Hello,

We run the clinical and cell-culture laboratories of a hospital group and need a bench osmometer that measures one sample at a time from its freezing point. Technicians use it for serum, urine and media, up to 100 samples a day. We expect to take 800 instruments a year across the group and its partners.

It must read 0 to 4,000 mOsm/kg from 0.2 to 0.25 mL, in rooms at 15 to 30 °C. We keep our present sample tube: 48 mm long, 8 mm across for the lower 29 mm, widening to 13.2 mm, with a 15 mm rim. Its bore is 6.4 mm below and 11.6 mm above. Results are shown and printed on our 80 mm thermal paper, in rolls 40 mm across on 12 mm cores. If you need a bath fluid, our stores hold glycol and water in 150 mL square bottles, 50 x 50 mm.

The bench space is 360 mm wide and 520 mm deep, cords apart, under a cupboard at 450 mm. One person should be able to carry the instrument, so please stay under 9 kg.

Whatever moves toward the sample must press on a finger with no more than 10 N, and take no more than 6 s each way. After a test the tube should stand at least 8 mm proud for gloved fingers. Lifted straight out, it should have 5 mm free below its foot and another 5 mm above its rim. In a power cut we must still be able to take the sample out.

Spills happen: 2 mL around the sample must not reach the electrics, and we wipe with 70% ethanol. No routine action should need a tool or more than 20 N.

It runs on any mains from 100 to 240 V through an IEC C14 inlet. We also need a DE-9 serial port, a DA-15 port for our barcode reader and a supervisor's key switch.

Regards,
Laboratory equipment purchasing

---

**How cold, and how precisely placed**

Water's freezing point falls 1.858 K per 1,000 mOsm/kg, so 4,000 mOsm/kg freezes at -7.4 °C. The sample has to be supercooled about 5 K further before it is made to freeze, which takes it to about -12.5 °C. I set the cold block's target at -15 °C.

In the 6.4 mm bore, 0.2 mL stands about 7 mm deep. The temperature bead has to sit in the middle of that small volume. I place it about 3.4 mm above the tube's floor, against 3.2 mm to the wall, so even the smaller sample covers it.

**Cooling a block, not a bath**

A stirred bath is the obvious way to cool a tube evenly. Half a litre of glycol holds about 1.75 kJ/K. An aluminium block of 0.11 kg holds 0.1 kJ/K, so a small thermoelectric module can cool it. I choose the block, with fluid filling the 0.2 mm gap round the tube.

The module is 30 x 30 mm and rated 48 W. Two screws on disc springs clamp it with 2 x 300 N, or 600 / 900 = 0.67 MPa. Insulating bushes keep the screws from carrying heat back. The heat sink has 26 fins, 47 x 120 mm, giving 26 x 2 x 47 x 120 = 0.29 m². A 60 mm fan below draws air through a filter that slides out by hand, and a sheet duct keeps the air between the fins.

Closed-cell foam covers the block against dew. A formed tray catches what still drips and drains it through the floor.

**Keeping the gap full without flooding**

A diaphragm pump tops up the well at each test from the stores' bottle. An overflow 6 mm below the block's top sets the level and returns the surplus to the bottle. A hand bulb primes the line. At 0.5 bar a 0.5 mm orifice passes about 0.62 x 0.196 mm² x 9.7 m/s = 1.2 mL/s, below the 2 mL/s that the overflow is sized to drain.

A sprung plunger under the tube lifts it 12 mm when the head leaves. Fluid leaves the plunger sideways, so it can't squirt up.

**A head that can only fall gently**

The probe has to come down about 100 mm and go up again. A pinion fixed to its motor would press on a finger with 300 N mm / 8 mm = 37.5 N at rated torque, nearly four times the limit. I put a roller clutch between shaft and pinion, so the motor can only lift. The head, about 0.7 kg, follows it down by its own weight and rests on whatever it meets.

The same clutch lets a user raise the head by hand in a power cut, and the worm gear holds it there. At 25 rpm the 16 mm pitch circle moves the head at 21 mm/s, so 102 mm takes 4.9 s.

One column would need a key against turning. I use two, 30 mm apart, in sintered bronze bushes. One carries the rack; the other is hollow and takes the head's cable. Both are stainless, since they stand beside the wet well. Heat sink and lift frame are dowelled to the same two side walls, which sets the head over the well.

**Stirring and freezing with one wire**

The sample must be stirred gently, then shocked into freezing. A separate seeding needle would be one more thing to wipe and to fit into a 6.4 mm bore. One 0.8 mm spring wire does both: it swings beside the probe, 1 mm clear, and at a stronger drive it strikes the tube wall.

It hangs from a leaf spring, driven by a coil near resonance, which I estimate at 42 Hz. A pivot would wear at 100 samples a day. At full swing, 4.4°, the 0.2 mm leaf with 6 mm free sees E t θ / 2L = 190,000 x 0.2 x 0.077 / 12 = 240 MPa, about half the fatigue limit of fully hard 301 strip, near 500 MPa.

The probe and wire pass through an acetal mandrel. Its 11.4 mm nose enters the tube's 11.6 mm bore and centres it, and its shoulder pushes the rim down.

**Wet side, dry side**

Well, bottle and pump stand on the user's left, with a door in front for the bottle; keypad, printer and control board are on the right. The board stands on a sheet partition, and the power supply is fixed to the rear panel. The deck round the well lies 5 mm below the housing's top and is sealed to it with foam. The columns rise through a boss 28 mm above the deck, so fluid lying on the deck can't reach their bores.

**Making 800 a year**

The housing is large, with openings on several faces. Injection tooling for it is hard to justify at this volume, so housing, deck, head cover and button are cast in polyurethane and painted. That asks for 4 mm housing walls, draft and slides. Door and printer lid have hinges, and the lid has prongs that must spring, so they are moulded in ABS. The trays are vacuum formed with 3° of draft.

Chassis, walls and brackets are laser cut and bent from 5052 aluminium, mostly 2 mm, with one bend radius for each thickness. Cold block, lift frame and head chassis are milled from 6061. In the last two, the bores that must line up are reamed in one set-up.

I buy the thermoelectric module, fan, gearmotor, clutch, bushes, pump, bulb, fittings, display, printer mechanism, power supply, mains module, ports and key switch. The 12 V loads add up to about 75 W on a 100 W supply.

**Order of assembly**

1. Press nuts and studs into the sheet parts; fit feet, supply, inlet, ports, fan and control board.
2. Clamp module and block to the heat sink, add the foam, and join sink and lift between the side walls. Fit the deck and lower this stage in.
3. Fit bulkhead, pump, bottle and hoses.
4. Build the head, fix it on the columns and thread its cable.
5. Fit keypad, display, printer and door to the housing. Plug in its leads beside the chassis, lower it over the head, slide it back until its two front pins enter the chassis, and screw it from the rear.
6. Fit the head cover and air filter, prime and calibrate.

**Check against the request**

- Bench space: met with the door shut and the air filter in. 326 mm wide and 469 mm deep with the key in; 395 mm high with the head up. The open door makes it about 573 mm deep and then reaches past the 520 mm. A question to the buyer: may it stand 53 mm over the bench's front edge while the bottle is changed? If not, the door has to lift off instead of folding down, and is then a loose part to put aside.
- Mass: met, 7.3 kg estimated against 9 kg.
- Range of 4,000 mOsm/kg at 30 °C: to be tested. It rests on the block reaching -15 °C in the warmest room. That is 45 K below the room, plus the heat sink's own rise; what the module still pumps at that difference must be worked out before release.
- Sample of 0.2 to 0.25 mL: the bead is covered. Its centring is to be tested, since the tube's foot has 0.2 mm of radial play in the well.
- Force on a finger: met by calculation, about 7 N of the 10 N allowed; clutch drag is to be tested.
- Travel time: met, 4.9 s at rated speed, under 6 s.
- Tube standing proud: met, 10.5 mm above the chamber's rim, in a recess 62 mm wide that leaves fingers 23.5 mm on each side.
- Free room when lifting the tube out: missed. There is 55.5 mm between chamber and raised probe for a 48 mm tube, so 7.5 mm to share instead of 10. Over the housing's top, 4.5 mm higher than the chamber, only 3 mm remain. More stroke would lower the column feet into the 23 mm where the head's cable turns; I keep that for the cable. So before release cold stage, lift frame, deck and housing top must rise by 9 mm and the stroke grow to 111 mm, which leaves 51 + 9 = 60 mm over the housing's top: 48 + 5 + 5, and 2 for the tolerances of casting and lift. The head then takes 5.3 s and stands 413 mm high when up, still clear of the cupboard. The model doesn't have this change or a lift-off door yet: it still has the 102 mm stroke, these parts 9 mm lower and the door that folds down.
- Power cut: met, by raising the head by hand against its weight of 7 N.
- Spill of 2 mL: met. The deck holds about 3.5 mL before it tops the chamber's rim, which stands only 0.5 mm up; beyond that it runs into the well and on to the bottle.
- Routine actions: met. The bulb is the hardest at 15 N, below 20 N; the door's two catches hold 8 N. The open door rests on its sill and will bend down if someone leans on it. Whether door and hinge survive that has to be calculated; if not, they need stiffening before release.
- 100 samples a day: leaf stress is low; life is to be tested. How long one test takes isn't shown, and is to be timed.
- Wiping with 70% ethanol: to be tested on the paint, the ABS door and lid, and the polycarbonate display pane.
- Paper, bottle, mains, ports and key switch: met. The spindle fits the 80 x 40 mm roll and its 12 mm core, the holder has 51 mm for the 50 mm bottle, and the supply takes 100 to 250 V. The buyer must still say how much glycol the fluid holds, as it has to stay liquid at -15 °C.

design.py (build123d, millimetres) builds the pieces and their assembly, and ends with product, the parts list, where each made piece names the folder of its shop programs. Its other words: bodies: what moves as one, the first standing still; joins: how the copies of a body hold; joints: a tree, each at 0 in the pose drawn; after: joints that move first; stops: copies that meet at the end of a range; couples: gears, screws, belts and cables; followers: pushed along until they touch; springs: their two ends; order: each copy with the way it comes from, and how far; show: about six seconds of the product at work; tube: a soft hose that may be pinched shut; bends: pressed aside as the other moves; limbs: a latch, tab or flap that bends as part of its piece; yearly: how many are made in a year; spec: the ratings, loads, sizes and flows of such a product; harnesses: wires and cables with their ends, holds and runs, cut to length; fills: oil, gas, sand, potting or vacuum in a vessel, not drawn. Part 1 of 3:

FILE: design.py
from collections import namedtuple
from math import acos, atan2, cos, degrees, pi, radians, sin, tan

from build123d import *


X, Y, Z = Vector(1, 0, 0), Vector(0, 1, 0), Vector(0, 0, 1)
CUT, SIDES, O, DRAFT = Mode.SUBTRACT, (-1, 1), [(0, 0)], 0.75
PITCH = {3: 0.5, 4: 0.7, 5: 0.8, 6: 1, 12: 1}
CLEAR = {3: 3.4, 4: 4.5, 5: 5.5}
LOOSE = {3: 4, 4: 5.2, 5: 6.5}  # screw holes that lie across bends or meet a casting
CLINCH, INSERT, BOND = {3: 4.2, 4: 5.4}, {3: 4, 5: 6}, 0.1
MODULE, PRESSURE = 0.5, 20  # of all gears
Bore = namedtuple("Bore", "kind d depth way places through", defaults=[False])  # kind: drill, flat, ream or tap


def grid(xs, ys):
    return [(x, y) for x in xs for y in ys]


def pair(half):
    return -half, half


def slope(top, foot, down, y):
    """The plane of a sloping front face, `down` below its top edge: x to the user's right, z outward."""
    fall = Vector(foot[0] - top[0], 0, foot[1] - top[1]).normalized()
    return Plane(Vector(top[0], y, top[1]) + fall * down, x_dir=-Y, z_dir=Y.cross(fall))


# Housing: side outlines in x, z
HALF_W, TOP, SKIRT, WALL, EDGE_R, BAY_Y = 163, 221, 31, 4, 2, 24
SIDE_DRAFT, LUG_X = 0.5, -37
TAIL = [(-455, SKIRT), (-13, SKIRT), (0, 75), (-12, TOP)]
WEDGE = [(-329, TOP), (-465, 50)]
BAY = [(-367, TOP), (-466, 96), (-463, 50)]
DECK_OPENING = (-35, 108, 31)  # from, to and half width, about the well
PIN_YS, PIN_Z, PIN_D, PIN_OUT, LUG_Y = pair(120), 44, 5, 7, 144

# Chassis; places on the rear panel are y, z
SHEET, BEND_R, FLANGE, FLANGE_HOLE = 2, 2, 20, 12
BEND = SHEET + BEND_R
FOOT_H, FEET = 32, grid((-407, -36.5), pair(143))
FLOOR = FOOT_H + SHEET
FRONT_X, REAR_X, PANEL_HALF, PANEL_TOP = -445, -20, 156.5, 216
REAR = Plane((REAR_X, 0, 0), x_dir=Y, z_dir=X)
HOUSING_SCREWS = grid(pair(150), (88.5, 186))
PARTITION_SCREWS = grid([-100], (116, 194))
SUPPLY_AT, SUPPLY_HOLES = (32, 110), grid(pair(45), pair(50))
SUPPLY_TERMINALS, POLE_PITCH = grid([-20], (-25, 35)), 9.5  # mains and 12 V
INLET_AT, INLET_CUT, ROCKER_Y, EARTH_Y = (-61, 70), (27.5, 47.5), 15, -15.7
KEY_AT, KEY_D, KEY_FLATS = (-139.5, 50), 19, 16
PORTS = {9: ((-104.5, 49), 25), 15: ((-122, 76.5), 33.3)}  # IEC 60807-3 DE-9 and DA-15: place, screw pitch
VENT_W, VENT_PITCH = 3.2, 6.4
VENT_ROWS = [[(117, 135), (140, 155), (160, 175.5), (180.5, 196)], [(117, 142), (147, 165.5), (170.5, 196)]]
VENTS = [(-90 + i * VENT_PITCH, VENT_ROWS[i % 2]) for i in range(9)]
VENTS += [(-141, [(126, 151), (155, 173), (177, 196)]), (-141 + VENT_PITCH, [(126, 144.5), (148.5, 166.5), (170.5, 196)])]
EARTH_STUDS = [(-105, -45), (-105, 45)]  # for the inlet and for the supply
TIE_MOUNTS = grid((-128, -162, -205, -255, -282), [-25]) + [(-285, -60)]

# Partition and control board
PARTITION_Y, PARTITION_END = PARTITION_SCREWS[0][0] - FLANGE_HOLE, -275
PARTITION_FEET = grid((-255, -120), [PARTITION_Y + FLANGE_HOLE])
PCB, STANDOFF = 1.6, 8
BOARD_SIZE, BOARD_HOLES = (160, 100), grid((-75, 0, 75), pair(45))
BOARD = Plane((-185, PARTITION_Y + STANDOFF, 105), x_dir=-X, z_dir=Y)

# Keypad and display, about the middle of the keypad
KEYPAD = slope(*WEDGE, 92.5, -69)
OVERLAY_SIZE, FILM, SPACER_T = (162, 137), 0.254, 1  # film 0.010 inch
KEY_SIZE, KEY_RISE, KEYS = (17, 12), 0.6, grid((-61, -24, 0, 24, 61), (28.5, 9.5, -9.5, -28.5))
KEYS_Y, KEYBOARD_SIZE, KEY_PLUG_X = -18.5, (150, 82), 44
DISPLAY_Y, DISPLAY_DEPTH, DISPLAY_HOLES = 45, 12, grid(pair(54), pair(14.5))
DISPLAY_BOSSES = [(x, y + DISPLAY_Y) for x, y in DISPLAY_HOLES]
WINDOW, PANE, PANE_T = (84, 20), (92, 28), 2

# Fluid door, about the face above its hinge
DOOR = slope(*BAY[:2], 146, (BAY_Y + HALF_W) / 2)
DOOR_W, DOOR_H, SKIN, DOOR_R, GAP, KNUCKLE, HINGE_D = 106, 138, 3, 5, 0.6, 9, 3
DOOR_LEDGE, CATCHES, CATCH_SIZE, STRIKE = 122, grid(pair(35), [129]), (13, 6), (16, 8, 1)
PULL_W, PULL_WINDOW = 24, (121, 127)  # the core forms the pull through this window
DOOR_SWING = 160  # it lies on its sill, and bends to the bench if it is leant on
HOUSING_HOLES = [Bore("drill", INSERT[3] + BOND, 7, KEYPAD.z_dir, [KEYPAD.from_local_coords((*p, -DISPLAY_DEPTH)) for p in DISPLAY_BOSSES])]

# Printer, about the housing's top above the lid's hinge
PRINTER = Pos(-112, -50, TOP)
LID_FRONT, LID_TAIL, LID_HALF, LID_RAIL, HINGE_Z = -116.5, 39, 54, 9, -14
BUTTON_AT, BUTTON_SIZE, BUTTON_TRAVEL, STEM = (-138, -53), (8.5, 5), 3, (4.5, 1.5)
CRADLE_Z, CRADLE_HALF, CRADLE_SCREWS = -38, 44.5, grid((-122, -74), pair(61))
EAR, PLATEN_SEAT, PRINTER_SOCKET = (45.2, 49.6), 4.2, (-151, 25, -26)
PRINTER_SCREWS, PLATEN_AT, ROLL_X, JOURNAL_D = grid([-128], pair(32)), (-109, -11), -40, 6
ROLL_CORE, SPINDLE = 12, [(2.5, -48), (3, -47.5), (3, -42.3), (5, -39.3)]  # one end of it
FEED_TEETH, FEED_GEAR_YS = 17, (50.2, 53.2)
FEED_GEAR_AT = (PLATEN_AT[0], PLATEN_AT[1] - MODULE * FEED_TEETH)
TUB_ENDS, TUB_HALF, TUB_TOP, TUB_T, SUMP_X, SUMP_Z = (-153, 47), 69.5, -5, 1.2, 3, -56
TUB_HOLES = [Bore("drill", LOOSE[3], TUB_T, -Z, [(x, y, CRADLE_Z) for x, y in CRADLE_SCREWS], True),
             Bore("drill", 16, 5, -X, [(TUB_ENDS[0] + 1, *PRINTER_SOCKET[1:])], True)]

# Cold stage, about the well
STAGE = Pos(-268, 81.5, 0)
DECK_Z, DECK_T, DECK_HALF, DECK_ENDS = 212, 4, 48, (-45, 117)
SEAL_W, SEAL_T, SEAL_SUNK = 4.5, 4, 1.7
BLOCK_TOP, BLOCK_H, BLOCK_T, BLOCK_HALF, BLOCK_ARM, BLOCK_STEM = 200, 74, 20, 23, 38, 9
PELTIER, PELTIER_T, PAD_T, PELTIER_Z, CLAMP_YS = 30, 4, 0.1, -20, pair(18)  # the module is 4 thick with its two pads
CLAMP_BUSH_D, CLAMP_BUSH_T, CLAMP_SPRING_H = 4, 3, 2.3
OVERFLOW_Z, SENSOR_AT, SHOULDER_Z, CORD, GLAND = -6, (-9, -31), -33, 1.5, 1.15
MOUTH_D, MOUTH_FLANGE, MOUTH_SEAT, MOUTH_H, MOUTH_BORE = 29, 47, 8.5, 16.5, 14
MOUTH = [(MOUTH_D / 2 - 0.3, MOUTH_H), (MOUTH_D / 2, MOUTH_H - 0.3), (MOUTH_D / 2, MOUTH_SEAT), (MOUTH_FLANGE / 2, MOUTH_SEAT), (MOUTH_FLANGE / 2, 0)]
FUNNEL = [(13.5, MOUTH_H), (MOUTH_BORE / 2, 10), (MOUTH_BORE / 2, 0)]
MOUTH_HOLES = [Bore("drill", CLEAR[3], MOUTH_SEAT, -Z, [(0, y, MOUTH_SEAT) for y in CLAMP_YS], True),
               Bore("flat", 6.2, 3, -Z, [(0, y, MOUTH_SEAT) for y in CLAMP_YS])]
BLOCK_HOLES = [Bore("drill", 12.5, 4, -Z, [(0, 0, 0)]),
               Bore("drill", 8.4, -SHOULDER_Z, -Z, [(0, 0, 0)], True),
               Bore("flat", 17.2, GLAND, -Z, [(0, 0, 0)]),
               Bore("tap", 3, 8, -Z, [(0, y, 0) for y in CLAMP_YS]),
               Bore("tap", 12, 9, Z, [(0, 0, -BLOCK_H)]),
               Bore("flat", 10, BLOCK_H + SHOULDER_Z, Z, [(0, 0, -BLOCK_H)]),
               Bore("drill", CLAMP_BUSH_D + 0.1, BLOCK_T, X, [(-BLOCK_T / 2, y, PELTIER_Z) for y in CLAMP_YS], True),
               Bore("drill", 3.1, 12, X, [(-BLOCK_T / 2, *SENSOR_AT)]),
               Bore("tap", 6, 7, X, [(-BLOCK_T / 2, 0, OVERFLOW_Z)], True)]
FOAM, GASKET_T, TUBE_RISE, SPRING_FIT, SPRING_D, SPRING_WIRE = 10, 5, 12, 16, 8, 0.5
ORIFICE, OVERFLOW_BORE, INLET_HEX = 0.5, 3.5, 5  # the primer's 0.5 bar passes 1.2 mL/s; the overflow drains 2 mL/s of cold fluid
PLUNGER = [(3.2, 18), (3.5, 17.7), (3.5, 6), (4.8, 6), (4.8, 0)]
PLUNGER_HOLES = [Bore("drill", 3, 13, Z, [(0, 0, 0)]), Bore("drill", 2, 7, X, [(-3.5, 0, 11.5)], True)]  # the fluid leaves sideways, so that it can't squirt up
PLUNGER_Z = BLOCK_TOP + SHOULDER_Z - PLUNGER[0][1]
TUBE_L = 48
FINS, FIN_T, FIN_PITCH, FIN_H, SINK_BASE, SINK_Z, SINK_L = 26, 1, 4, 47, 10, 78, 120
SINK_X, STAGE_HALF = BLOCK_T / 2 + PELTIER_T, ((FINS - 1) * FIN_PITCH + FIN_T) / 2
SINK_SCREWS, SINK_PINS, CUTOUT_AT = (12, 106), (22, 114), (0, -27, 40)
DOWEL_D, DOWEL_L, DOWEL_FIT, DOWEL_SLOT = 3, 8, 0.02, 3.1
SINK_HOLES = [Bore("tap", 3, 6.5, X, [(0, y, BLOCK_TOP + PELTIER_Z - SINK_Z) for y in CLAMP_YS] + [CUTOUT_AT]),
              *[Bore("tap", 4, 8, -s * Y, [(SINK_BASE / 2, s * STAGE_HALF, z) for z in SINK_SCREWS]) for s in SIDES],
              *[Bore("ream", DOWEL_D - DOWEL_FIT, DOWEL_L, -s * Y, [(SINK_BASE / 2, s * STAGE_HALF, z) for z in SINK_PINS]) for s in SIDES]]
FAN_X, FAN, FAN_H, FAN_HOLES = 43, 60, 25, grid(pair(25), pair(25))
DUCT_TOP, THIN = 150, 1
DUCT_HOLES = [Bore("drill", CLEAR[3], THIN, Z, [(x, y, FLOOR + FAN_H) for x, y in FAN_HOLES], True)]
FILTER, FILTER_T, FILTER_POCKET, FILTER_SCREWS = 64, 10, 10, grid(pair(51), pair(41))
DRAWER_HALF, DRAWER_T, DRAWER_END, DRAWER_PULL = 38, 6, 50, 65
CHEEK_ENDS, CHEEK_SCREWS = (-45, 103), grid((-33, 60), pair(STAGE_HALF + SHEET - FLANGE_HOLE))
CHEEK_FEET = grid((-33, 90), pair(STAGE_HALF + FLANGE_HOLE))
WIRE_HOLE, WIRE_HOLE_D, TAB_X, TAB_Z, TAB_W = (-22, 80), 22, 111, 118, 20
CHEEK_TIES = [STAGE * Plane(place, x_dir=X, z_dir=way).location for place, way in (((-30, -STAGE_HALF, 122), Y), ((80, -STAGE_HALF - SHEET, 100), -Y))]

# Lift, about the middle between the columns
COLUMN_X, COLUMN_YS, COLUMN_D, STROKE = 85, pair(15), 12.7, 102
LIFT = STAGE * Pos(COLUMN_X, 0, 0)
BOSS_SIZE, BOSS_BORE = (23.5, 53), 15.5
HEAD_Z, HEAD_T, FRAME_Z, FRAME_H, FRAME_T, BAR_T = 244, 10, 167, 40, 24, 8
BAR_Z = FRAME_Z - STROKE - BAR_T
COLUMN_L, COLUMN_BORE, SPIGOT_D, FIT, SLIDE_FIT = HEAD_Z + HEAD_T - BAR_Z, 7, 11, 0.04, 0.1
BUSH_D, BUSH_L, BUSH_PRESS = 14.3, 12.7, 0.05  # the bushes are sized with a mandrel after pressing
TEETH, BACKLASH, PINION_W, HUB_D, HUB_L, SHAFT_D = 32, 0.1, 10, 14, 5, 6
CLUTCH_D, CLUTCH_PRESS, PILOT_D, PILOT_H, PINION_OUT, CLIP_OUT = 10, 0.03, 18, 2, 2.3, 17.5
PINION_R, PINION_Z, RACK_LINE = MODULE * TEETH / 2, FRAME_Z + FRAME_H / 2, 5.8
PINION_Y = COLUMN_YS[1] + RACK_LINE + PINION_R
RACK_GAPS = [PINION_Z - BAR_Z + i * pi * MODULE for i in range(-69, 35)]
MOTOR = LIFT * Plane((FRAME_T / 2, PINION_Y, PINION_Z), x_dir=-Y, z_dir=-X).location
MOTOR_HOLES, MOTOR_SUNK, FRAME_SCREWS, FRAME_PINS = grid((-9, 24), pair(9)), 5, (6, 34), [(-7.5, 4.5), (7.5, 35)]
MOTOR_SEATS = [(-FRAME_T / 2, PINION_Y - a, FRAME_H / 2 + b) for a, b in MOTOR_HOLES]
FRAME_HOLES = [Bore("ream", BUSH_D, FRAME_H, -Z, [(0, y, FRAME_H) for y in COLUMN_YS], True),
               Bore("ream", PILOT_D, FRAME_T, X, [(-FRAME_T / 2, PINION_Y, FRAME_H / 2)], True),
               Bore("drill", CLEAR[3], FRAME_T, X, MOTOR_SEATS, True),
               Bore("flat", 6, MOTOR_SUNK, X, MOTOR_SEATS),
               *[Bore("tap", 4, 8, -s * Y, [(0, s * STAGE_HALF, z) for z in FRAME_SCREWS]) for s in SIDES],
               *[Bore("ream", DOWEL_D - DOWEL_FIT, DOWEL_L, -s * Y, [(x, s * STAGE_HALF, z) for x, z in FRAME_PINS]) for s in SIDES]]
BAR_HOLES = [Bore("ream", SPIGOT_D, BAR_T, -Z, [(0, y, BAR_T) for y in COLUMN_YS], True),
             Bore("tap", 3, 6.5, -X, [(SPIGOT_D, y, BAR_T / 2) for y in COLUMN_YS], True)]
TONGUE_X, TONGUE_YS, TONGUE_T, TONGUE_H = 3, (-36, -46), 2, 6
SENSOR_ZS, SENSOR_EARS = [BAR_Z + TONGUE_H / 2 + z for z in (0, STROKE)], pair(9.5)
SENSOR_SCREWS = [(COLUMN_X + TONGUE_X + x, z) for z, x in grid(SENSOR_ZS, SENSOR_EARS)]

# Head, about the well's axis on the underside of its chassis
HEAD = STAGE * Pos(0, 0, HEAD_Z)
COVER = [(-25, -3), (97, -3), (108, 19), (105, 49), (-22, 49), (-43, 23), (-40, 8)]
COVER_ROOM = [(-45, -4), (110, -4), (110, 3), (97, 3), (96.5, 46), (-20.5, 46), (-36.8, 25.7), (-37, 9), (-45, 9)]
COVER_HALF, COVER_SCREWS, POST_H = 29.5, (26, 67), 35
SHANK_D, PROBE_D, PROBE_WALL, PROBE_TIP, STEM_ENDS = 14, 1.6, 0.25, -74, (-70.5, 11)
TIP = [(PROBE_D / 2 - 0.35, 0), (PROBE_D / 2, 0.35), (PROBE_D / 2, STEM_ENDS[0] - PROBE_TIP)]
TIP_HOLES = [Bore("drill", 0.9, 2.7, -Z, [(0, 0, TIP[-1][1])])]
MANDREL = [(3.8, -37), (5.7, -33.5), (5.7, -29), (7.75, -29), (7.75, -2), (9.5, -2), (9.5, 0),
           ((SHANK_D - 0.06) / 2, 0), ((SHANK_D - 0.06) / 2, HEAD_T - 0.5), (6.5, HEAD_T)]
MANDREL_HOLES = [Bore("tap", 3, 8, X, [(-7.75, 0, -23)]), Bore("drill", 1.65, 19, Z, [(0, 0, -37)]), Bore("drill", 2.6, 28.5, -Z, [(0, 0, HEAD_T)])]
WIRE_D, WIRE_Y, WIRE_JOG, JOG_ANGLE, JOG_R, WIRE_ZS = 0.8, 3.2, 1, 12, 4, (42, -39, -72.5)
SLOT_W, SLOT_FLOOR = 1.6, [(2.2, HEAD_T), (6.1, -37)]
COIL_Y, COIL_Z, COIL_ENDS, COIL_W, IRON_T, POLE_GAP = 15.5, 35, (14, 51), 17, 3, 1
LEAF_T, LEAF_YS, LEAF_Z, LEAF_FREE, CLAPPER_T, CLAPPER_H = 0.2, pair(4.5), 20, (24, 30), 3, 10
HEEL, HEEL_RELIEF = 5.3, 0.6  # the clapper reaches down beside the leaf, to 0.7 from the frame
COIL_SCREWS, COIL_SUNK, YOKE_H, YOKE_PAD = grid((26, 38), [COIL_Y]), 1.5, 12, 3
CORE = [(3.6, 30), (3.95, 29.6), (3.95, 2), (5, 2), (5, 0)]
CORE_HOLES = [Bore("tap", 3, 7, -Z, [(0, 0, CORE[0][1])])]
BOBBIN_D, BOBBIN_L, BOBBIN_BORE, BARREL_D, BOBBIN_CHEEK = 19, 27.8, 8, 11, 2
LEAF_ROOT = sum(LEAF_FREE) / 2
STIR_SWING = degrees(atan2(POLE_GAP, COIL_Z + CORE[-1][0] - LEAF_ROOT))
YOKE_HOLES = [Bore("drill", 1.2, YOKE_H, -Z, [(0, WIRE_Y - 0.2, YOKE_H)], True),
              Bore("tap", 3, 5.3, Y, [(0, -4, z) for z in (3, 9)]),  # blind, so that the wire lies on solid metal
              Bore("drill", CLEAR[3], YOKE_PAD, -X, [(COIL_ENDS[0] - LEAF_T, COIL_Y + y, CLAPPER_H / 2) for y in LEAF_YS], True)]
HEAD_BOARD_AT, HEAD_BOARD_SIZE, HEAD_BOARD_HOLES, SPACER_H = (38, -15), (48, 18), grid(pair(19.5), [0]), 5
HEAD_HOLES = [Bore("ream", SHANK_D, HEAD_T, -Z, [(0, 0, HEAD_T)], True),
              Bore("ream", SPIGOT_D, HEAD_T, -Z, [(COLUMN_X, y, HEAD_T) for y in COLUMN_YS], True),
              Bore("drill", CLEAR[3], HEAD_T, -Z, [(x, y, HEAD_T) for x, y in COIL_SCREWS], True),
              Bore("flat", 6.2, COIL_SUNK, Z, [(x, y, 0) for x, y in COIL_SCREWS]),
              Bore("tap", 3, HEAD_T, -Z, [(x, 0, HEAD_T) for x in COVER_SCREWS] + [(HEAD_BOARD_AT[0] + x, HEAD_BOARD_AT[1], HEAD_T) for x, _ in HEAD_BOARD_HOLES], True),
              Bore("tap", 3, 6.5, -X, [(COLUMN_X + SPIGOT_D, y, HEAD_T / 2) for y in COLUMN_YS], True),
              Bore("tap", 3, 8, X, [(-SHANK_D, 0, HEAD_T / 2)], True),
              Bore("tap", 3, 8, Y, [(0, -SHANK_D, HEAD_T / 2)], True)]

# Fluid bay, about the foot of the bulkhead in line with the well
BULKHEAD_X = -70
BULKHEAD = STAGE * Pos(BULKHEAD_X, 0, FLOOR)
BOTTLE_AT, BOTTLE_W, PRIMER_AT, PRIMER_L, STRAINER_ZS = (-72, 0), 50, (-20, 24, 100), 47, (66, 82)
BULKHEAD_YS, HOLDER_YS, SHELF_Z, HOLDER_Z, HOLDER_T = pair(49), pair(34), 18, 54, 3
TRAY_ENDS, TRAY_HALF, TRAY_H, TRAY_T, DRAIN_AT = (-100, 78), 34, 16, 1.6, (-20, 0)
TRAY_HOLES = [Bore("drill", 5, TRAY_T, -Z, [(*DRAIN_AT, -SHEET)], True)]
PUMP_AT, PUMP_H, PUMP_HOLES = (16, PRIMER_AT[1], 96), 24, [(-5, 5), (5, 19)]
HOSE_SIZE, RETURN_SIZE, HOSE_HOLE_D = (6.4, 3.2), (8, 4.8), 11
FEED_Z, RETURN_Z, INLET_Z = 165, BLOCK_TOP + OVERFLOW_Z - FLOOR, BLOCK_TOP - BLOCK_H - INLET_HEX - FLOOR
HOSE_HOLES = [(PRIMER_AT[1], FEED_Z), (0, RETURN_Z)]
PUMP_SCREWS = [(PUMP_AT[1] + y, PUMP_AT[2] + z) for y, z in PUMP_HOLES]


# ---- Features that the pieces share; each acts on the BuildPart that is open

def aim(point, way):
    return Plane(point, z_dir=way).location


def block(xs, ys, zs, mode=Mode.ADD):
    with Locations(tuple(sum(v) / 2 for v in (xs, ys, zs))):
        Box(*[abs(b - a) for a, b in (xs, ys, zs)], mode=mode)


def rods(places, d, zs, plane=Plane.XY, mode=Mode.ADD):
    with BuildSketch(plane.offset(zs[0])) as sketch, Locations(*places):
        Circle(d / 2)
    extrude(sketch.sketch, zs[1] - zs[0], mode=mode)


def pads(places, size, zs, plane=Plane.XY, mode=Mode.ADD, r=0):
    with BuildSketch(plane.offset(zs[0])) as sketch, Locations(*places):
        RectangleRounded(*size, r) if r else Rectangle(*size)
    extrude(sketch.sketch, zs[1] - zs[0], mode=mode)


def outline(points, plane):
    """A polygon; a third number rounds that corner."""
    with BuildSketch(plane) as sketch:
        Polygon(*[p[:2] for p in points], align=None)
        for p in points:
            if len(p) == 3:
                fillet(sketch.vertices().sort_by_distance((*p[:2], 0))[0], p[2])
    return sketch.sketch


def prism(points, zs, plane=Plane.XY, mode=Mode.ADD):
    extrude(outline(points, plane.offset(zs[0])), zs[1] - zs[0], dir=plane.z_dir, mode=mode)


def across(points, ys, mode=Mode.ADD):
    prism(points, (-ys[0], -ys[1]), Plane.XZ, mode)


def drafted(points, ys, z, mode=Mode.ADD, angle=DRAFT, plane=Plane.XZ):
    """A side outline between two faces that lean together above the level z."""
    with BuildPart() as body:
        prism(points, (-ys[0], -ys[1]), plane)
        draft(body.faces().filter_by(plane), Plane.XY.offset(z), angle)
    add(body.part, mode=mode)


def turned(points, mode=Mode.ADD):
    revolve(outline(points, Plane.XZ), Axis.Z, mode=mode)


def to_axis(profile, bore=0):
    return [(bore / 2, profile[0][1]), *profile, (bore / 2, profile[-1][1])]


def hexagon(flats, zs, mode=Mode.ADD):
    with BuildSketch(Plane.XY.offset(zs[0])) as sketch:
        RegularPolygon(flats / 2, 6, major_radius=False)
    extrude(sketch.sketch, zs[1] - zs[0], mode=mode)


def drill(bores):
    for b in bores:
        steps = [(b.d / 2, 0), (b.d / 2, b.depth)]
        if b.kind == "tap" and not b.through:
            steps += [((b.d - PITCH[b.d]) / 2, b.depth + n * PITCH[b.d]) for n in (0, 3)]
        point = 0 if b.through or b.kind == "flat" else steps[-1][0] * tan(radians(31))
        with BuildPart() as tool:
            turned([(0, 0), *steps, (0, steps[-1][1] + point)])
        add([aim(p, b.way) * tool.part for p in b.places], mode=CUT)


def flange(corner, inward, up, length, height, t=SHEET, r=BEND_R):
    """A square bend and its leg; corner is the middle of the line in which the outer faces would meet."""
    with BuildSketch(Plane(corner, x_dir=inward, z_dir=inward.cross(up))) as sketch:
        with Locations((r + t, r + t)):
            Circle(r + t)
            Circle(r, mode=CUT)
        Rectangle(r + t, r + t, align=Align.MIN, mode=Mode.INTERSECT)
        with Locations((0, r + t)):
            Rectangle(t, height - r - t, align=Align.MIN)
    extrude(sketch.sketch, length / 2, both=True)


def grown(size, by):
    return size[0] + by, size[1] + by


def dee(pitch, by, at=(0, 0)):
    """The shell of a D-sub whose screws are `pitch` apart, grown all round."""
    w, h = pitch / 2 - 3.25 + by, 4.6 + by
    return [(at[0] + x, at[1] + y, 2.4 + by) for x, y in ((-w, h), (0.35 * h - w, -h), (w - 0.35 * h, -h), (w, h))]


def barb(root, way, hose=HOSE_SIZE, bore=2):
    r = hose[1] / 2
    with BuildPart() as nipple:
        turned(to_axis([(r, 0), (r, 4), (r + 0.3, 4), (r - 0.1, 8)], bore))
    add(aim(root, way) * nipple.part)


def gear(teeth, zs, backlash=0.05):
    pitch = MODULE * teeth / 2
    base, root, tip = pitch * cos(radians(PRESSURE)), pitch - 1.25 * MODULE, pitch + MODULE
    involute = lambda r: tan(acos(base / r)) - acos(base / r)
    half = lambda r: (pi * MODULE / 2 - backlash) / 2 / pitch + involute(pitch) - involute(r)
    flank = [(r * cos(half(r)), r * sin(half(r))) for r in (base, pitch, tip)]
    with BuildSketch() as tooth:
        with BuildLine():
            ThreePointArc(*flank)
            Polyline(flank[0], (root - 0.2, flank[0][1]), (root - 0.2, 0))
            Line(flank[2], (flank[2][0], 0))
            mirror(about=Plane.XZ)
        make_face()
    with BuildSketch(Plane.XY.offset(zs[0])) as wheel:
        Circle(root)
        with PolarLocations(0, teeth):
            add(tooth.sketch)
    extrude(wheel.sketch, zs[1] - zs[0], dir=Z)


def basin(xs, half, zs, wall, r=6):
    """The room in a formed tray, from its floor upward, grown by a wall."""
    with BuildPart() as room:
        with BuildSketch(Plane.XY.offset(zs[0] - wall)), Locations((sum(xs) / 2, 0)):
            RectangleRounded(xs[1] - xs[0] + 2 * wall, 2 * (half + wall), r + wall)
        extrude(amount=zs[1] - zs[0] + wall)
        draft(room.faces().filter_by(Plane.XY, reverse=True), Plane.XY.offset(zs[0]), -3)
        fillet(room.edges().group_by(Axis.Z)[0], 2 + wall)
    return room.part


# ---- Covers

def make_housing(drilled=HOUSING_HOLES):
    lid, inner, under = Plane(PRINTER), HALF_W - WALL, TOP - WALL
    with BuildPart() as p:
        drafted(TAIL + WEDGE, (-HALF_W, BAY_Y + WALL), SKIRT, angle=SIDE_DRAFT)
        drafted(TAIL + BAY, (BAY_Y, HALF_W), SKIRT, angle=SIDE_DRAFT)
        shown = [e for e in p.edges() if e.center().Z > 60 and (e.center().X < -100 or e.center().Z > TOP - 1)]
        step = (Vector(WEDGE[0][0], BAY_Y, TOP) + Vector(WEDGE[1][0], BAY_Y, WEDGE[1][1])) / 2
        fillet([e for e in shown if e.distance_to(step) > WALL and e.center().Z > 90], EDGE_R)
        with BuildPart(mode=CUT):  # the room inside, less the lugs and ribs that stand in it
            for front, ys in ((WEDGE, (-inner, BAY_Y + 2 * WALL)), (BAY, (BAY_Y + WALL, inner))):
                with BuildPart() as room:
                    with BuildSketch(Plane.XZ.offset(-ys[0])):
                        Polygon(TAIL[0], (-445, 12), (20, 12), (20, TOP), *front, align=None)
                        offset(amount=-WALL)
                    extrude(amount=ys[1] - ys[0], dir=Y)
                    draft(room.faces().filter_by(Plane.XZ), Plane.XY.offset(SKIRT), SIDE_DRAFT)
            for y in PIN_YS:
                block((-470, FRONT_X - 1), (y - 7, y + 7), (PIN_Z - 7, PIN_Z + 30), CUT)
            for s in SIDES:
                prism([(s * (LUG_Y + 1), 80), (s * inner, 80), (s * inner, under), (s * (LUG_Y - 1), under)], (LUG_X, LUG_X + SKIN), Plane.YZ, CUT)
            rods(HOUSING_SCREWS, 12, (LUG_X - REAR_X, -SHEET), REAR, CUT)
            pads([(0, DOOR_H / 2)], (HALF_W - BAY_Y - 2 * WALL, DOOR_H + 80), (-2 * DOOR_R, 0), DOOR, CUT)  # door frame
            with BuildSketch(KEYPAD.offset(-WALL)), Locations((0, KEYS_Y)):
                RectangleRounded(*grown(KEYBOARD_SIZE, 15), 8)
            extrude(amount=-SKIN, taper=55, mode=CUT)
            rods(DISPLAY_BOSSES, 9, (-DISPLAY_DEPTH, 0), KEYPAD, CUT)
            with Locations(*on(lid, CRADLE_SCREWS, (CRADLE_Z + SHEET) / 2)):
                Cone(4.5, 5, -CRADLE_Z - SHEET, mode=CUT)
        rods([(y, PIN_Z) for y in PIN_YS], PIN_D + BOND, (FRONT_X + PIN_OUT - 17, FRONT_X), Plane.YZ, CUT)
        rods(HOUSING_SCREWS, INSERT[5] + BOND, (-SHEET - 11, 0), REAR, CUT)
        # openings in the top
        prism([(DECK_OPENING[i], s * DECK_OPENING[2], 1) for i, s in ((0, -1), (1, -1), (1, 1), (0, 1))], (under, TOP), Plane(STAGE), CUT)
        half = [(LID_TAIL + 3, LID_HALF + 1), (LID_FRONT - 1, LID_HALF + 1), (LID_FRONT - 1, 48), (LID_FRONT - 5.5, 48)]
        prism(half + [(x, -y) for x, y in half[::-1]], (-WALL, 0), lid, CUT)
        pads([BUTTON_AT], grown(BUTTON_SIZE, 1.8), (-WALL, 0), lid, CUT, 0.5)
        rods(CRADLE_SCREWS, INSERT[3] + BOND, (CRADLE_Z, CRADLE_Z + 10), lid, CUT)
        # seats of keypad and display
        pads(O, grown(OVERLAY_SIZE, 1), (-FILM, 0), KEYPAD, CUT, 5.5)
        pads([(0, KEYS_Y)], grown(KEYBOARD_SIZE, 1.5), (-FILM - SPACER_T - PCB, 0), KEYPAD, CUT, 1)
        pads([(KEY_PLUG_X, KEYS_Y)], (18, 34), (-WALL - SKIN, 0), KEYPAD, CUT, 2)
        pads([(0, DISPLAY_Y)], grown(PANE, 1), (-FILM - PANE_T, 0), KEYPAD, CUT, 1)
        pads([(0, DISPLAY_Y)], WINDOW, (-WALL, 0), KEYPAD, CUT, 1)
        # doorway
        for top, depth in ((DOOR_H + GAP, DOOR_R), (DOOR_LEDGE, 2 * DOOR_R)):
            pads([(0, (top - DOOR_R - GAP) / 2)], (DOOR_W + 2 * GAP, top + DOOR_R + GAP), (-depth, 0), DOOR, CUT)
        sill = Plane(DOOR.location * Pos(0, 0, -DOOR_R) * Rot(DOOR_SWING, 0, 0))
        pads([(0, 15)], (DOOR_W + 2 * GAP, 30), pair(DOOR_R), sill, CUT)
        pads(CATCHES, grown(CATCH_SIZE, 0.2), (-2 * DOOR_R, 0), DOOR, CUT)
        rods([(0, -DOOR_R)], HINGE_D + 0.3, pair(DOOR_W / 2 + 8), Plane(DOOR.location * FACING), CUT)  # on loose core pins
        if drilled:
            drill(drilled)
    return p.part


def make_door():
    with BuildPart() as p:
        rods([(0, -DOOR_R)], 2 * DOOR_R, pair(DOOR_W / 2), Plane.YZ)
        block(pair(DOOR_W / 2), (0, DOOR_R), (-DOOR_R, 0))
        with BuildSketch(Plane.XY.offset(-2 * DOOR_R)), Locations((0, SKIN)):
            Rectangle(DOOR_W - 2 * KNUCKLE, 2 * DOOR_R)
        extrude(amount=2 * DOOR_R - SKIN, taper=DRAFT, mode=CUT)
        block(pair(DOOR_W / 2), (0, DOOR_H), (-SKIN, 0))
        drafted([(127, 0), (131, 0), (129, 5, 1.5), (122, 5, 0.8), (122, 3), (127, 3)], pair(PULL_W / 2), 0, plane=Plane.YZ)  # finger pull
        block(pair(PULL_W / 2 + 1), PULL_WINDOW, (-SKIN, 0), CUT)
        rods([(0, -DOOR_R)], HINGE_D, pair(DOOR_W / 2), Plane.YZ, CUT)
    return p.part


def make_head_cover():
    foot, top = COVER[0][1], COVER[3][1]
    with BuildPart() as p:
        drafted(COVER, pair(COVER_HALF), foot)
        fillet([e for e in p.edges() if e.center().Z > 10], 1.5)
        drafted(COVER_ROOM, pair(COVER_HALF - SKIN), foot, CUT)
        rods(grid(COVER_SCREWS, [0]), 10, (HEAD_T + POST_H, top))
        with Locations(*[(x, 0, top) for x in COVER_SCREWS]):
            CounterSinkHole(CLEAR[3] / 2, 3.36, 5, 90)
    return p.part


def make_printer_lid():
    x, z = PLATEN_AT
    with BuildPart() as p:
        drafted([(LID_FRONT, -SKIN), (LID_TAIL, -SKIN), (LID_TAIL, 0), (-13, 0, 6), (-30, 17.5, 25), (LID_FRONT + 1, 5.5, 5)], pair(LID_HALF), -SKIN)
        fillet([e for e in p.edges() if abs(e.center().Y) > LID_HALF - 1 and e.center().Z > -0.1], 1.5)
        drafted([(LID_FRONT - 1, 1), (-55, 14.6), (LID_FRONT - 1, 15)], pair(LID_HALF - LID_RAIL), 0, CUT, -DRAFT)  # ramp for the paper
        drafted([(-113, -SKIN), (-14.5, -SKIN), (-31, 14.3, 22), (-58, 10.8), (-113, -1.2)], pair(LID_HALF - SKIN), -SKIN, CUT)
        for s in SIDES:
            drafted([(-113, -SKIN), (-58, -SKIN), (-58, 10.8), (-112.5, 3)], (s * (LID_HALF - LID_RAIL + 2), s * (LID_HALF - SKIN)), -SKIN, CUT)  # hollow of the rail
            for ear in ([(-5.3, -SKIN), (-5, HINGE_Z - 5, 4.5), (5, HINGE_Z - 5, 4.5), (5.3, -SKIN)], [(x - 4.8, 4), (x - 4.5, z - 4), (x + 4.5, z - 4), (x + 4.8, 5)]):
                drafted(ear, [s * y for y in EAR], -SKIN, angle=-DRAFT)
        rods([(0, HINGE_Z)], PIN_D + BOND, pair(LID_HALF), Plane.XZ, CUT)
        rods([PLATEN_AT], PLATEN_SEAT, pair(LID_HALF), Plane.XZ, CUT)  # the platen snaps in from below
        across([(x - 1.7, z), (x - 1.7, z - 2), (x - 2.3, z - 4), (x + 2.3, z - 4), (x + 1.7, z - 2), (x + 1.7, z)], pair(LID_HALF), CUT)
        across([(x - 0.8, z), (x + 0.8, z), (x + 0.6, z + 7.5, 0.5), (x - 0.6, z + 7.5, 0.5)], pair(LID_HALF), CUT)  # slit that lets the prongs spring
    return p.part


def make_release_button():
    with BuildPart() as p:
        pads(O, BUTTON_SIZE, (-6, 8.5), r=0.8)
        rods([(0, 17.7)], 20, pair(3), Plane.XZ, CUT)
        pads(O, grown(STEM, 0.1), (-6, 0), mode=CUT)
    return p.part


def make_deck_seal():
    """Shuts the gap between deck and housing, so that spills stay in the recess."""
    front, back, half = DECK_OPENING
    with BuildPart() as p:
        for by, mode in ((0.5 + SEAL_W, Mode.ADD), (0.5, CUT)):
            pads([((front + back) / 2, 0)], grown((back - front, 2 * half), 2 * by), (0, SEAL_T), mode=mode, r=1 + by)
    return p.part


def make_deck():
    with BuildPart() as p:
        pads([(sum(DECK_ENDS) / 2, 0)], (DECK_ENDS[1] - DECK_ENDS[0], 2 * DECK_HALF), (0, DECK_T), r=4)
        with BuildSketch(Plane.XY.offset(DECK_T)), Locations((COLUMN_X, 0)):
            RectangleRounded(*BOSS_SIZE, 2)
        extrude(amount=HEAD_Z - DECK_Z - DECK_T, taper=1.5)
        rods(grid([COLUMN_X], COLUMN_YS), BOSS_BORE, (0, HEAD_Z - DECK_Z), mode=CUT)
        rods(O, MOUTH_D + 1, (0, DECK_T), mode=CUT)
        add(Pos(0, 0, DECK_T - SEAL_SUNK) * make_deck_seal(), mode=CUT)
        with Locations(*[(x, y, DECK_T) for x, y in CHEEK_SCREWS]):
            CounterSinkHole(LOOSE[3] / 2, 3.36, DECK_T, 90)
    return p.part


def key_pillows(z, mode=Mode.ADD):
    with BuildSketch(Plane((0, KEYS_Y, z))) as keys, Locations(*KEYS):
        RectangleRounded(*KEY_SIZE, 2.5)
    extrude(keys.sketch, KEY_RISE, taper=65, mode=mode)


def make_keypad_overlay():
    with BuildPart() as p:
        pads(O, OVERLAY_SIZE, (0, FILM), r=5)
        key_pillows(FILM)
        key_pillows(0, CUT)  # the switches stand up into them, to 0.15 from the film
        pads([(0, DISPLAY_Y)], WINDOW, (0, FILM), mode=CUT, r=1)
    return p.part


def make_keypad_spacer():
    with BuildPart() as p:
        pads(O, KEYBOARD_SIZE, (0, SPACER_T), r=2)
        pads(KEYS, grown(KEY_SIZE, 4), (0, SPACER_T), mode=CUT, r=2.5)
    return p.part


def make_plate(size, t, r=1):
    with BuildPart() as p:
        pads(O, size, (0, t), r=r)
    return p.part


def make_display_pane():
    return make_plate(PANE, PANE_T)


def make_strike():
    return make_plate(STRIKE[:2], STRIKE[2])


def make_air_filter():
    return make_plate((FILTER, FILTER), FILTER_T, 3)


def make_filter_frame():
    half = [(DRAWER_HALF - 8, -DRAWER_END, 3), (DRAWER_HALF, 15 - DRAWER_END, 10), (DRAWER_HALF, DRAWER_END, 3), (15, DRAWER_END, 3), (15, DRAWER_PULL + 15, 10)]
    with BuildPart() as p:
        prism(half + [(-x, y, r) for x, y, r in half[::-1]], (0, DRAWER_T))
        add(make_air_filter(), mode=CUT)
        rods([(0, DRAWER_PULL)], 18, (0, DRAWER_T), mode=CUT)
    return p.part


def tub_room(wall, top):
    x = PRINTER_SCREWS[0][0]
    with BuildPart() as p:
        add(basin(TUB_ENDS, TUB_HALF, (CRADLE_Z, top), wall))
        add(basin((SUMP_X, TUB_ENDS[1] - 5), LID_HALF + 4, (SUMP_Z, CRADLE_Z + 1), wall))  # the lid's tail dips into this sump
        add(basin((x - 6, x + 6), 40, (CRADLE_Z - 3.5, CRADLE_Z + 1), wall, 4))  # clears the printer's screws
    return p.part


def make_printer_tub():
    """Parts the paper bay from the wiring below, and keeps what drips through the lid's gaps."""
    with BuildPart() as p:
        add(tub_room(TUB_T, TUB_TOP))
        add(tub_room(0, TUB_TOP), mode=CUT)
        drill(TUB_HOLES)
    return p.part


def tray_room(wall, top):
    with BuildPart() as p:
        add(basin(TRAY_ENDS, TRAY_HALF, (TRAY_T, top), wall))
        add(basin([DRAIN_AT[0] + x for x in pair(5)], 5, (-SHEET, TRAY_T + 1), wall, 4))
    return p.part


def make_drip_tray():
    """Lies under bottle, pump and cold block, and drains through the floor."""
    with BuildPart() as p:
        add(tray_room(TRAY_T, TRAY_H))
        add(tray_room(0, TRAY_H), mode=CUT)
        drill(TRAY_HOLES)
    return p.part


# ---- Sheet metal

def make_chassis():
    back, under = REAR_X - BEND, (FOOT_H, FLOOR)
    fan = Plane(STAGE * Pos(FAN_X, 0, 0))
    with BuildPart() as p:
        block((FRONT_X + BEND, back), pair(PANEL_HALF - BEND), under)
        block((REAR_X - SHEET, REAR_X), pair(PANEL_HALF), (FLOOR + BEND, PANEL_TOP))
        for x, inward in ((REAR_X, -X), (FRONT_X, X)):
            flange((x, 0, FOOT_H), inward, Z, 2 * (PANEL_HALF - BEND), FLANGE)
        for s in SIDES:
            flange(((FRONT_X + REAR_X) / 2, s * PANEL_HALF, FOOT_H), -s * Y, Z, REAR_X - FRONT_X - 4 * BEND, FLANGE)
        with BuildSketch(REAR):
            with Locations(KEY_AT):
                Circle(KEY_D / 2 + 0.15)
                Rectangle(KEY_FLATS + 0.3, 30, mode=Mode.INTERSECT)
            for y, rows in VENTS:
                for low, high in rows:
                    with Locations((y, (low + high) / 2)):
                        SlotOverall(high - low, VENT_W, rotation=90)
        extrude(amount=-SHEET, mode=CUT)
        pads([INLET_AT], INLET_CUT, (-SHEET, 0), REAR, CUT, 1)
        for (y, z), pitch in PORTS.values():
            prism(dee(pitch, 0.8, (y, z)), (-SHEET, 0), REAR, CUT)
            rods([(y + a, z) for a in pair(pitch / 2)], 3.2, (-SHEET, 0), REAR, CUT)
        for places, d in ((HOUSING_SCREWS, LOOSE[5]), (PARTITION_SCREWS, LOOSE[4]), ([Vector(SUPPLY_AT) + h for h in SUPPLY_HOLES], CLINCH[4])):
            rods(places, d, (-SHEET, 0), REAR, CUT)
        pads([(y, PIN_Z) for y in PIN_YS], (9, PIN_D + 0.6), (FRONT_X, FRONT_X + SHEET), Plane.YZ, CUT, 2.5)
        for places, d, plane in ((FEET, CLINCH[4], Plane.XY), (PARTITION_FEET, LOOSE[4], Plane.XY), (EARTH_STUDS, 4, Plane.XY),
                                 (CHEEK_FEET, LOOSE[4], Plane(STAGE)), (FAN_HOLES + FILTER_SCREWS, CLINCH[3], fan),
                                 (grid([BULKHEAD_X + FLANGE_HOLE], BULKHEAD_YS), LOOSE[4], Plane(STAGE))):
            rods(places, d, under, plane, CUT)
        rods([DRAIN_AT], 17, (-SHEET, 0), Plane(BULKHEAD), CUT)
        for x, length in ((0, 56), (8, 54), (16, 46), (24, 30)):  # air inlet
            pads(grid({-x, x}, [0]), (5.5, length), under, fan, CUT, 2.5)
    return p.part


def make_partition():
    back, low = REAR_X - SHEET, FLOOR + BEND
    zs = [z for _, z in PARTITION_SCREWS]
    with BuildPart() as p:
        across([(PARTITION_END, low), (-100, low), (-100, zs[0] - 10, 10), (back - BEND, zs[0] - 10), (back - BEND, zs[1] + 10),
                (-56, zs[1] + 10, 10), (-56, 159, 5), (PARTITION_END, 159, 5)], (0, SHEET))
        flange((back, 0, sum(zs) / 2), -X, Y, zs[1] - zs[0] + 20, FLANGE)
        flange(((PARTITION_END - 100) / 2, 0, FLOOR), Z, Y, -100 - PARTITION_END, FLANGE)
        rods(grid([FLANGE_HOLE], zs), CLINCH[4], (back - SHEET, back), Plane.YZ, CUT)
        rods([(x, FLANGE_HOLE) for x, _ in PARTITION_FEET], CLINCH[4], (FLOOR, FLOOR + SHEET), mode=CUT)
        rods([(BOARD.origin.X + x, BOARD.origin.Z + z) for x, z in BOARD_HOLES], CLINCH[3], (-SHEET, 0), Plane.XZ, CUT)
    return p.part


STAGE_SCREWS = [(SINK_X + SINK_BASE / 2, SINK_Z + z) for z in SINK_SCREWS] + [(COLUMN_X, FRAME_Z + z) for z in FRAME_SCREWS]
STAGE_PINS = [(SINK_X + SINK_BASE / 2, SINK_Z + z) for z in SINK_PINS] + [(COLUMN_X + x, FRAME_Z + z) for x, z in FRAME_PINS]


def cheek_holes(side):
    """For the upper dowels of heat sink and lift frame, which set the head over the well."""
    return [Bore("ream", DOWEL_D + DOWEL_FIT, SHEET, -side * Y, [(x, side * (STAGE_HALF + SHEET), z) for x, z in STAGE_PINS[1::2]], True)]


def make_cheek(side):
    """One of the two walls that carry heat sink, lift and deck."""
    web = (side * STAGE_HALF, side * (STAGE_HALF + SHEET))
    through = (-web[0], -web[1])
    with BuildPart() as p:
        block(CHEEK_ENDS, web, (FLOOR + BEND, DECK_Z - BEND))
        for y, z, way, thread, screws in ((web[0], FLOOR, 1, 4, CHEEK_FEET), (web[1], DECK_Z, -1, 3, CHEEK_SCREWS)):
            flange((sum(CHEEK_ENDS) / 2, y, z), way * Z, way * side * Y, CHEEK_ENDS[1] - CHEEK_ENDS[0], FLANGE)
            rods([q for q in screws if q[1] * side > 0], CLINCH[thread], (z, z + way * SHEET), mode=CUT)
        rods(STAGE_SCREWS, CLEAR[4], through, Plane.XZ, CUT)
        drill(cheek_holes(side))
        with BuildSketch(Plane.XZ.offset(through[0])):  # each lower dowel has a slot that points at the upper one
            for low, high in zip(STAGE_PINS[::2], STAGE_PINS[1::2]):
                with Locations(low):
                    SlotOverall(5, DOWEL_SLOT, rotation=degrees(atan2(high[1] - low[1], high[0] - low[0])))
        extrude(amount=through[1] - through[0], mode=CUT)
        if side < 0:
            rods([WIRE_HOLE], WIRE_HOLE_D, through, Plane.XZ, CUT)
            rods(SENSOR_SCREWS, CLINCH[3], through, Plane.XZ, CUT)
            block((CHEEK_ENDS[1], TAB_X - BEND), web, [TAB_Z + z for z in pair(TAB_W / 2)])  # the head's cable is tied to this tab
            flange((TAB_X, web[1], TAB_Z), -X, Y, TAB_W, 47)
            pads([(COLUMN_YS[0] + y, TAB_Z) for y in pair(3.5)], (2.5, 5), (TAB_X - SHEET, TAB_X), Plane.YZ, CUT)
    return p.part


def make_left_cheek():
    return make_cheek(1)


def make_right_cheek():
    return make_cheek(-1)

def make_bulkhead():
    """Stands astride the drip tray."""
    y = BULKHEAD_YS[1]
    half = [(y - 10, TRAY_H + 1, 2), (y - 10, BEND), (y + 10, BEND), (y + 10, 100), (y - 3, 177, 4)]
    with BuildPart() as p:
        prism(half + [(-q[0], *q[1:]) for q in half[::-1]], (0, SHEET), Plane.YZ)
        for y in BULKHEAD_YS:
            flange((0, y, 0), Z, X, 20, FLANGE)
        rods(grid([FLANGE_HOLE], BULKHEAD_YS), CLINCH[4], (0, SHEET), mode=CUT)
        for places, d in ((grid(HOLDER_YS, [HOLDER_Z]), CLINCH[4]), (HOSE_HOLES, HOSE_HOLE_D), (PUMP_SCREWS, CLEAR[3])):
            rods(places, d, (0, SHEET), Plane.YZ, CUT)
    return p.part


def make_bottle_holder():
    front, t = BOTTLE_AT[0] - 32, HOLDER_T
    with BuildPart() as p:
        prism([(front, -44, 5), (-2 * t, -44), (-2 * t, 44), (front, 44, 5)], (0, t))
        flange((0, 0, 0), -X, Z, 88, 48, t, t)
        pads([BOTTLE_AT], (BOTTLE_W + 1, BOTTLE_W + 1), (0, t), mode=CUT, r=9)
        rods(grid(HOLDER_YS, [HOLDER_Z - SHELF_Z]), LOOSE[4], (-t, 0), Plane.YZ, CUT)
    return p.part


def make_air_duct():
    """Lies on the fan and keeps its air between the fins."""
    t, z, half = THIN, FLOOR + FAN_H, STAGE_HALF - 1
    with BuildPart() as p:
        block(pair(FAN / 2 - 2 * t), pair(half), (z, z + t))
        for s, top in ((-1, SINK_Z - 1), (1, DUCT_TOP)):
            flange((s * FAN / 2, 0, z), -s * X, Z, 2 * half, top - z, t, t)
        pads(O, (FAN - 9, FAN - 3), (z, z + t), mode=CUT, r=22)
        drill(DUCT_HOLES)
    return p.part


def make_filter_holder():
    half, t, floor = DRAWER_HALF + 0.5 + THIN, THIN, (-FILTER_POCKET - THIN, -FILTER_POCKET)
    with BuildPart() as p:
        block(pair(half - 2 * t), (4 - DRAWER_END, DRAWER_END), floor)
        block(pair(20), (t - DRAWER_END, 0), floor)
        flange((0, -DRAWER_END - t, floor[0]), Y, Z, 40, FILTER_POCKET - t, t, t)  # end stop
        for s in SIDES:
            flange((s * half, 2, floor[0]), -s * X, Z, 2 * DRAWER_END - 4, FILTER_POCKET - t, t, t)
            flange((s * (half - t), 2, 0), -Z, s * X, 2 * DRAWER_END - 4, 19, t, t)
        pads(grid(pair(15), pair(15)), (27, 27), floor, mode=CUT, r=2)
        rods(FILTER_SCREWS, LOOSE[3], (-t, 0), mode=CUT)
    return p.part


def make_printer_cradle():
    axis = HINGE_Z - CRADLE_Z
    half = [(-HINGE_Z - SKIN, CRADLE_HALF - BEND), (-64, CRADLE_HALF - BEND, 2), (-64, 67, 4), (-150, 67, 4)]  # the rear edge stops the lid
    with BuildPart() as p:
        prism(half + [(q[0], -q[1], *q[2:]) for q in half[::-1]], (0, SHEET))
        for s in SIDES:
            flange((-26, s * CRADLE_HALF, 0), -s * Y, Z, 64, axis + 6)
        rods([(0, axis)], PIN_D + 0.3, pair(CRADLE_HALF), Plane.XZ, CUT)
        pads([(ROLL_X, axis + 7)], (JOURNAL_D + 0.3, JOURNAL_D + 14), pair(CRADLE_HALF), Plane.XZ, CUT, 2.5)
        across([(ROLL_X, axis - 2), (ROLL_X + 9, axis + 7), (ROLL_X - 9, axis + 7)], pair(CRADLE_HALF), CUT)  # lead-in for the spindle
        rods(CRADLE_SCREWS, LOOSE[3], (0, SHEET), mode=CUT)
        rods(PRINTER_SCREWS, CLEAR[3], (0, SHEET), mode=CUT)
    return p.part


# ---- Cold stage

def block_outline():
    """The T of the cold block in y, z."""
    half = [(BLOCK_STEM, -BLOCK_H), (BLOCK_STEM, -BLOCK_ARM, 6), (BLOCK_HALF, -BLOCK_ARM), (BLOCK_HALF, 0)]
    return half + [(-p[0], *p[1:]) for p in half[::-1]]


def make_cold_block():
    with BuildPart() as p:
        prism(block_outline(), pair(BLOCK_T / 2), Plane.YZ)
        drill(BLOCK_HOLES)
    return p.part


def make_side_foam():
    with BuildPart() as p:
        prism(block_outline()[:4] + [(BLOCK_HALF + FOAM, 0), (BLOCK_HALF + FOAM, -BLOCK_H)], (0, FOAM))
    return p.part


def make_front_foam():
    with BuildPart() as p:
        block(pair(BLOCK_HALF + FOAM), (-BLOCK_H, 0), (0, GASKET_T))
        pads(O, (11, 24), (0, GASKET_T), mode=CUT, r=5)
        rods(grid(CLAMP_YS, [PELTIER_Z]) + [SENSOR_AT], 8, (0, GASKET_T), mode=CUT)
    return p.part


def make_back_foam():
    with BuildPart() as p:
        block(pair(BLOCK_HALF + FOAM), (-BLOCK_H, 0), (0, PELTIER_T))
        pads([(0, PELTIER_Z)], (PELTIER + 1, PELTIER + 1), (0, PELTIER_T), mode=CUT)
        pads([(0, PELTIER_Z)], (2 * CLAMP_YS[1] + 5, 5), (0, PELTIER_T), mode=CUT)
        block(pair(5), (-BLOCK_H, PELTIER_Z), (0, PELTIER_T), CUT)  # way out for the module's leads
    return p.part


def make_ring(outer, bore, length):
    with BuildPart() as p:
        rods(O, outer, (0, length))
        rods(O, bore, (0, length), mode=CUT)
    return p.part


def make_deck_gasket():
    return make_ring(MOUTH_FLANGE, MOUTH_D, GASKET_T)


def make_heat_sink():
    with BuildPart() as p:
        with BuildSketch():
            Rectangle(SINK_BASE, 2 * STAGE_HALF, align=(Align.MIN, Align.CENTER))
            with GridLocations(0, FIN_PITCH, 1, FINS):
                Rectangle(SINK_BASE + FIN_H, FIN_T, align=(Align.MIN, Align.CENTER))
        extrude(amount=SINK_L)
        drill(SINK_HOLES)
    return p.part


def make_chamber_mouth():
    with BuildPart() as p:
        turned(MOUTH + FUNNEL[::-1])
        drill(MOUTH_HOLES)
    return p.part


def make_plunger():
    with BuildPart() as p:
        turned(to_axis(PLUNGER))
        drill(PLUNGER_HOLES)
    return p.part


def make_plunger_spring():
    return make_ring(SPRING_D, SPRING_D - 2 * SPRING_WIRE, SPRING_FIT)


# ---- Lift

def make_lift_frame():
    with BuildPart() as p:
        block(pair(FRAME_T / 2), pair(STAGE_HALF), (0, FRAME_H))
        drill(FRAME_HOLES)
    return p.part


def column_end(length):
    """The spigot at a column's end, from its face inward."""
    spigot, r = (SPIGOT_D - FIT) / 2, (COLUMN_D - SLIDE_FIT) / 2
    return [(spigot - 0.5, 0), (spigot, 0.5), (spigot, length), (r - 0.3, length), (r, length + 0.3)]


def make_guide_column(bore=COLUMN_BORE):
    with BuildPart() as p:
        turned(to_axis(column_end(BAR_T) + [(x, COLUMN_L - z) for x, z in column_end(HEAD_T)[::-1]], bore))
    return p.part


def make_rack_column():
    flank = [(RACK_LINE + h, pi * MODULE / 4 + h * tan(radians(PRESSURE))) for h in (-1.25 * MODULE, 1.25 * MODULE)]
    with BuildPart() as p:
        add(make_guide_column(bore=0))
        with BuildSketch(Plane.YZ), Locations(*grid([0], RACK_GAPS)):
            Polygon(*[(y, -z) for y, z in flank], *flank[::-1], align=None)
        extrude(amount=COLUMN_D / 2, both=True, mode=CUT)
    return p.part


def make_pinion():
    with BuildPart() as p:
        rods(O, HUB_D, (0, HUB_L))
        gear(TEETH, (HUB_L, HUB_L + PINION_W), BACKLASH)
        rods(O, CLUTCH_D - CLUTCH_PRESS, (0, HUB_L + PINION_W), mode=CUT)
    return p.part


def make_stop_bar():
    """Ties the columns' feet together; its tongue breaks a sensor's beam 3 before each stop, and the motor runs on for a set time."""
    (root, tip), (front, back) = TONGUE_YS, [TONGUE_X + x for x in pair(TONGUE_T / 2)]
    with BuildPart() as p:
        prism([(-10, 24, 3), (-10, root, 3), (front, root, 3.5), (front, tip), (back, tip), (back, root, 3.5), (SPIGOT_D, root, 3), (SPIGOT_D, 24, 3)], (0, BAR_T))
        block(pair(SPIGOT_D), TONGUE_YS, (TONGUE_H, BAR_T), CUT)
        drill(BAR_HOLES)
    return p.part


# ---- Head

def make_head_chassis():
    half = [(COLUMN_X + SPIGOT_D, 24, 2), (12, 24, 2), (4, SHANK_D, 6), (-SHANK_D, SHANK_D, 4)]
    with BuildPart() as p:
        prism(half + [(x, -y, r) for x, y, r in half[::-1]], (0, HEAD_T))
        drill(HEAD_HOLES)
    return p.part
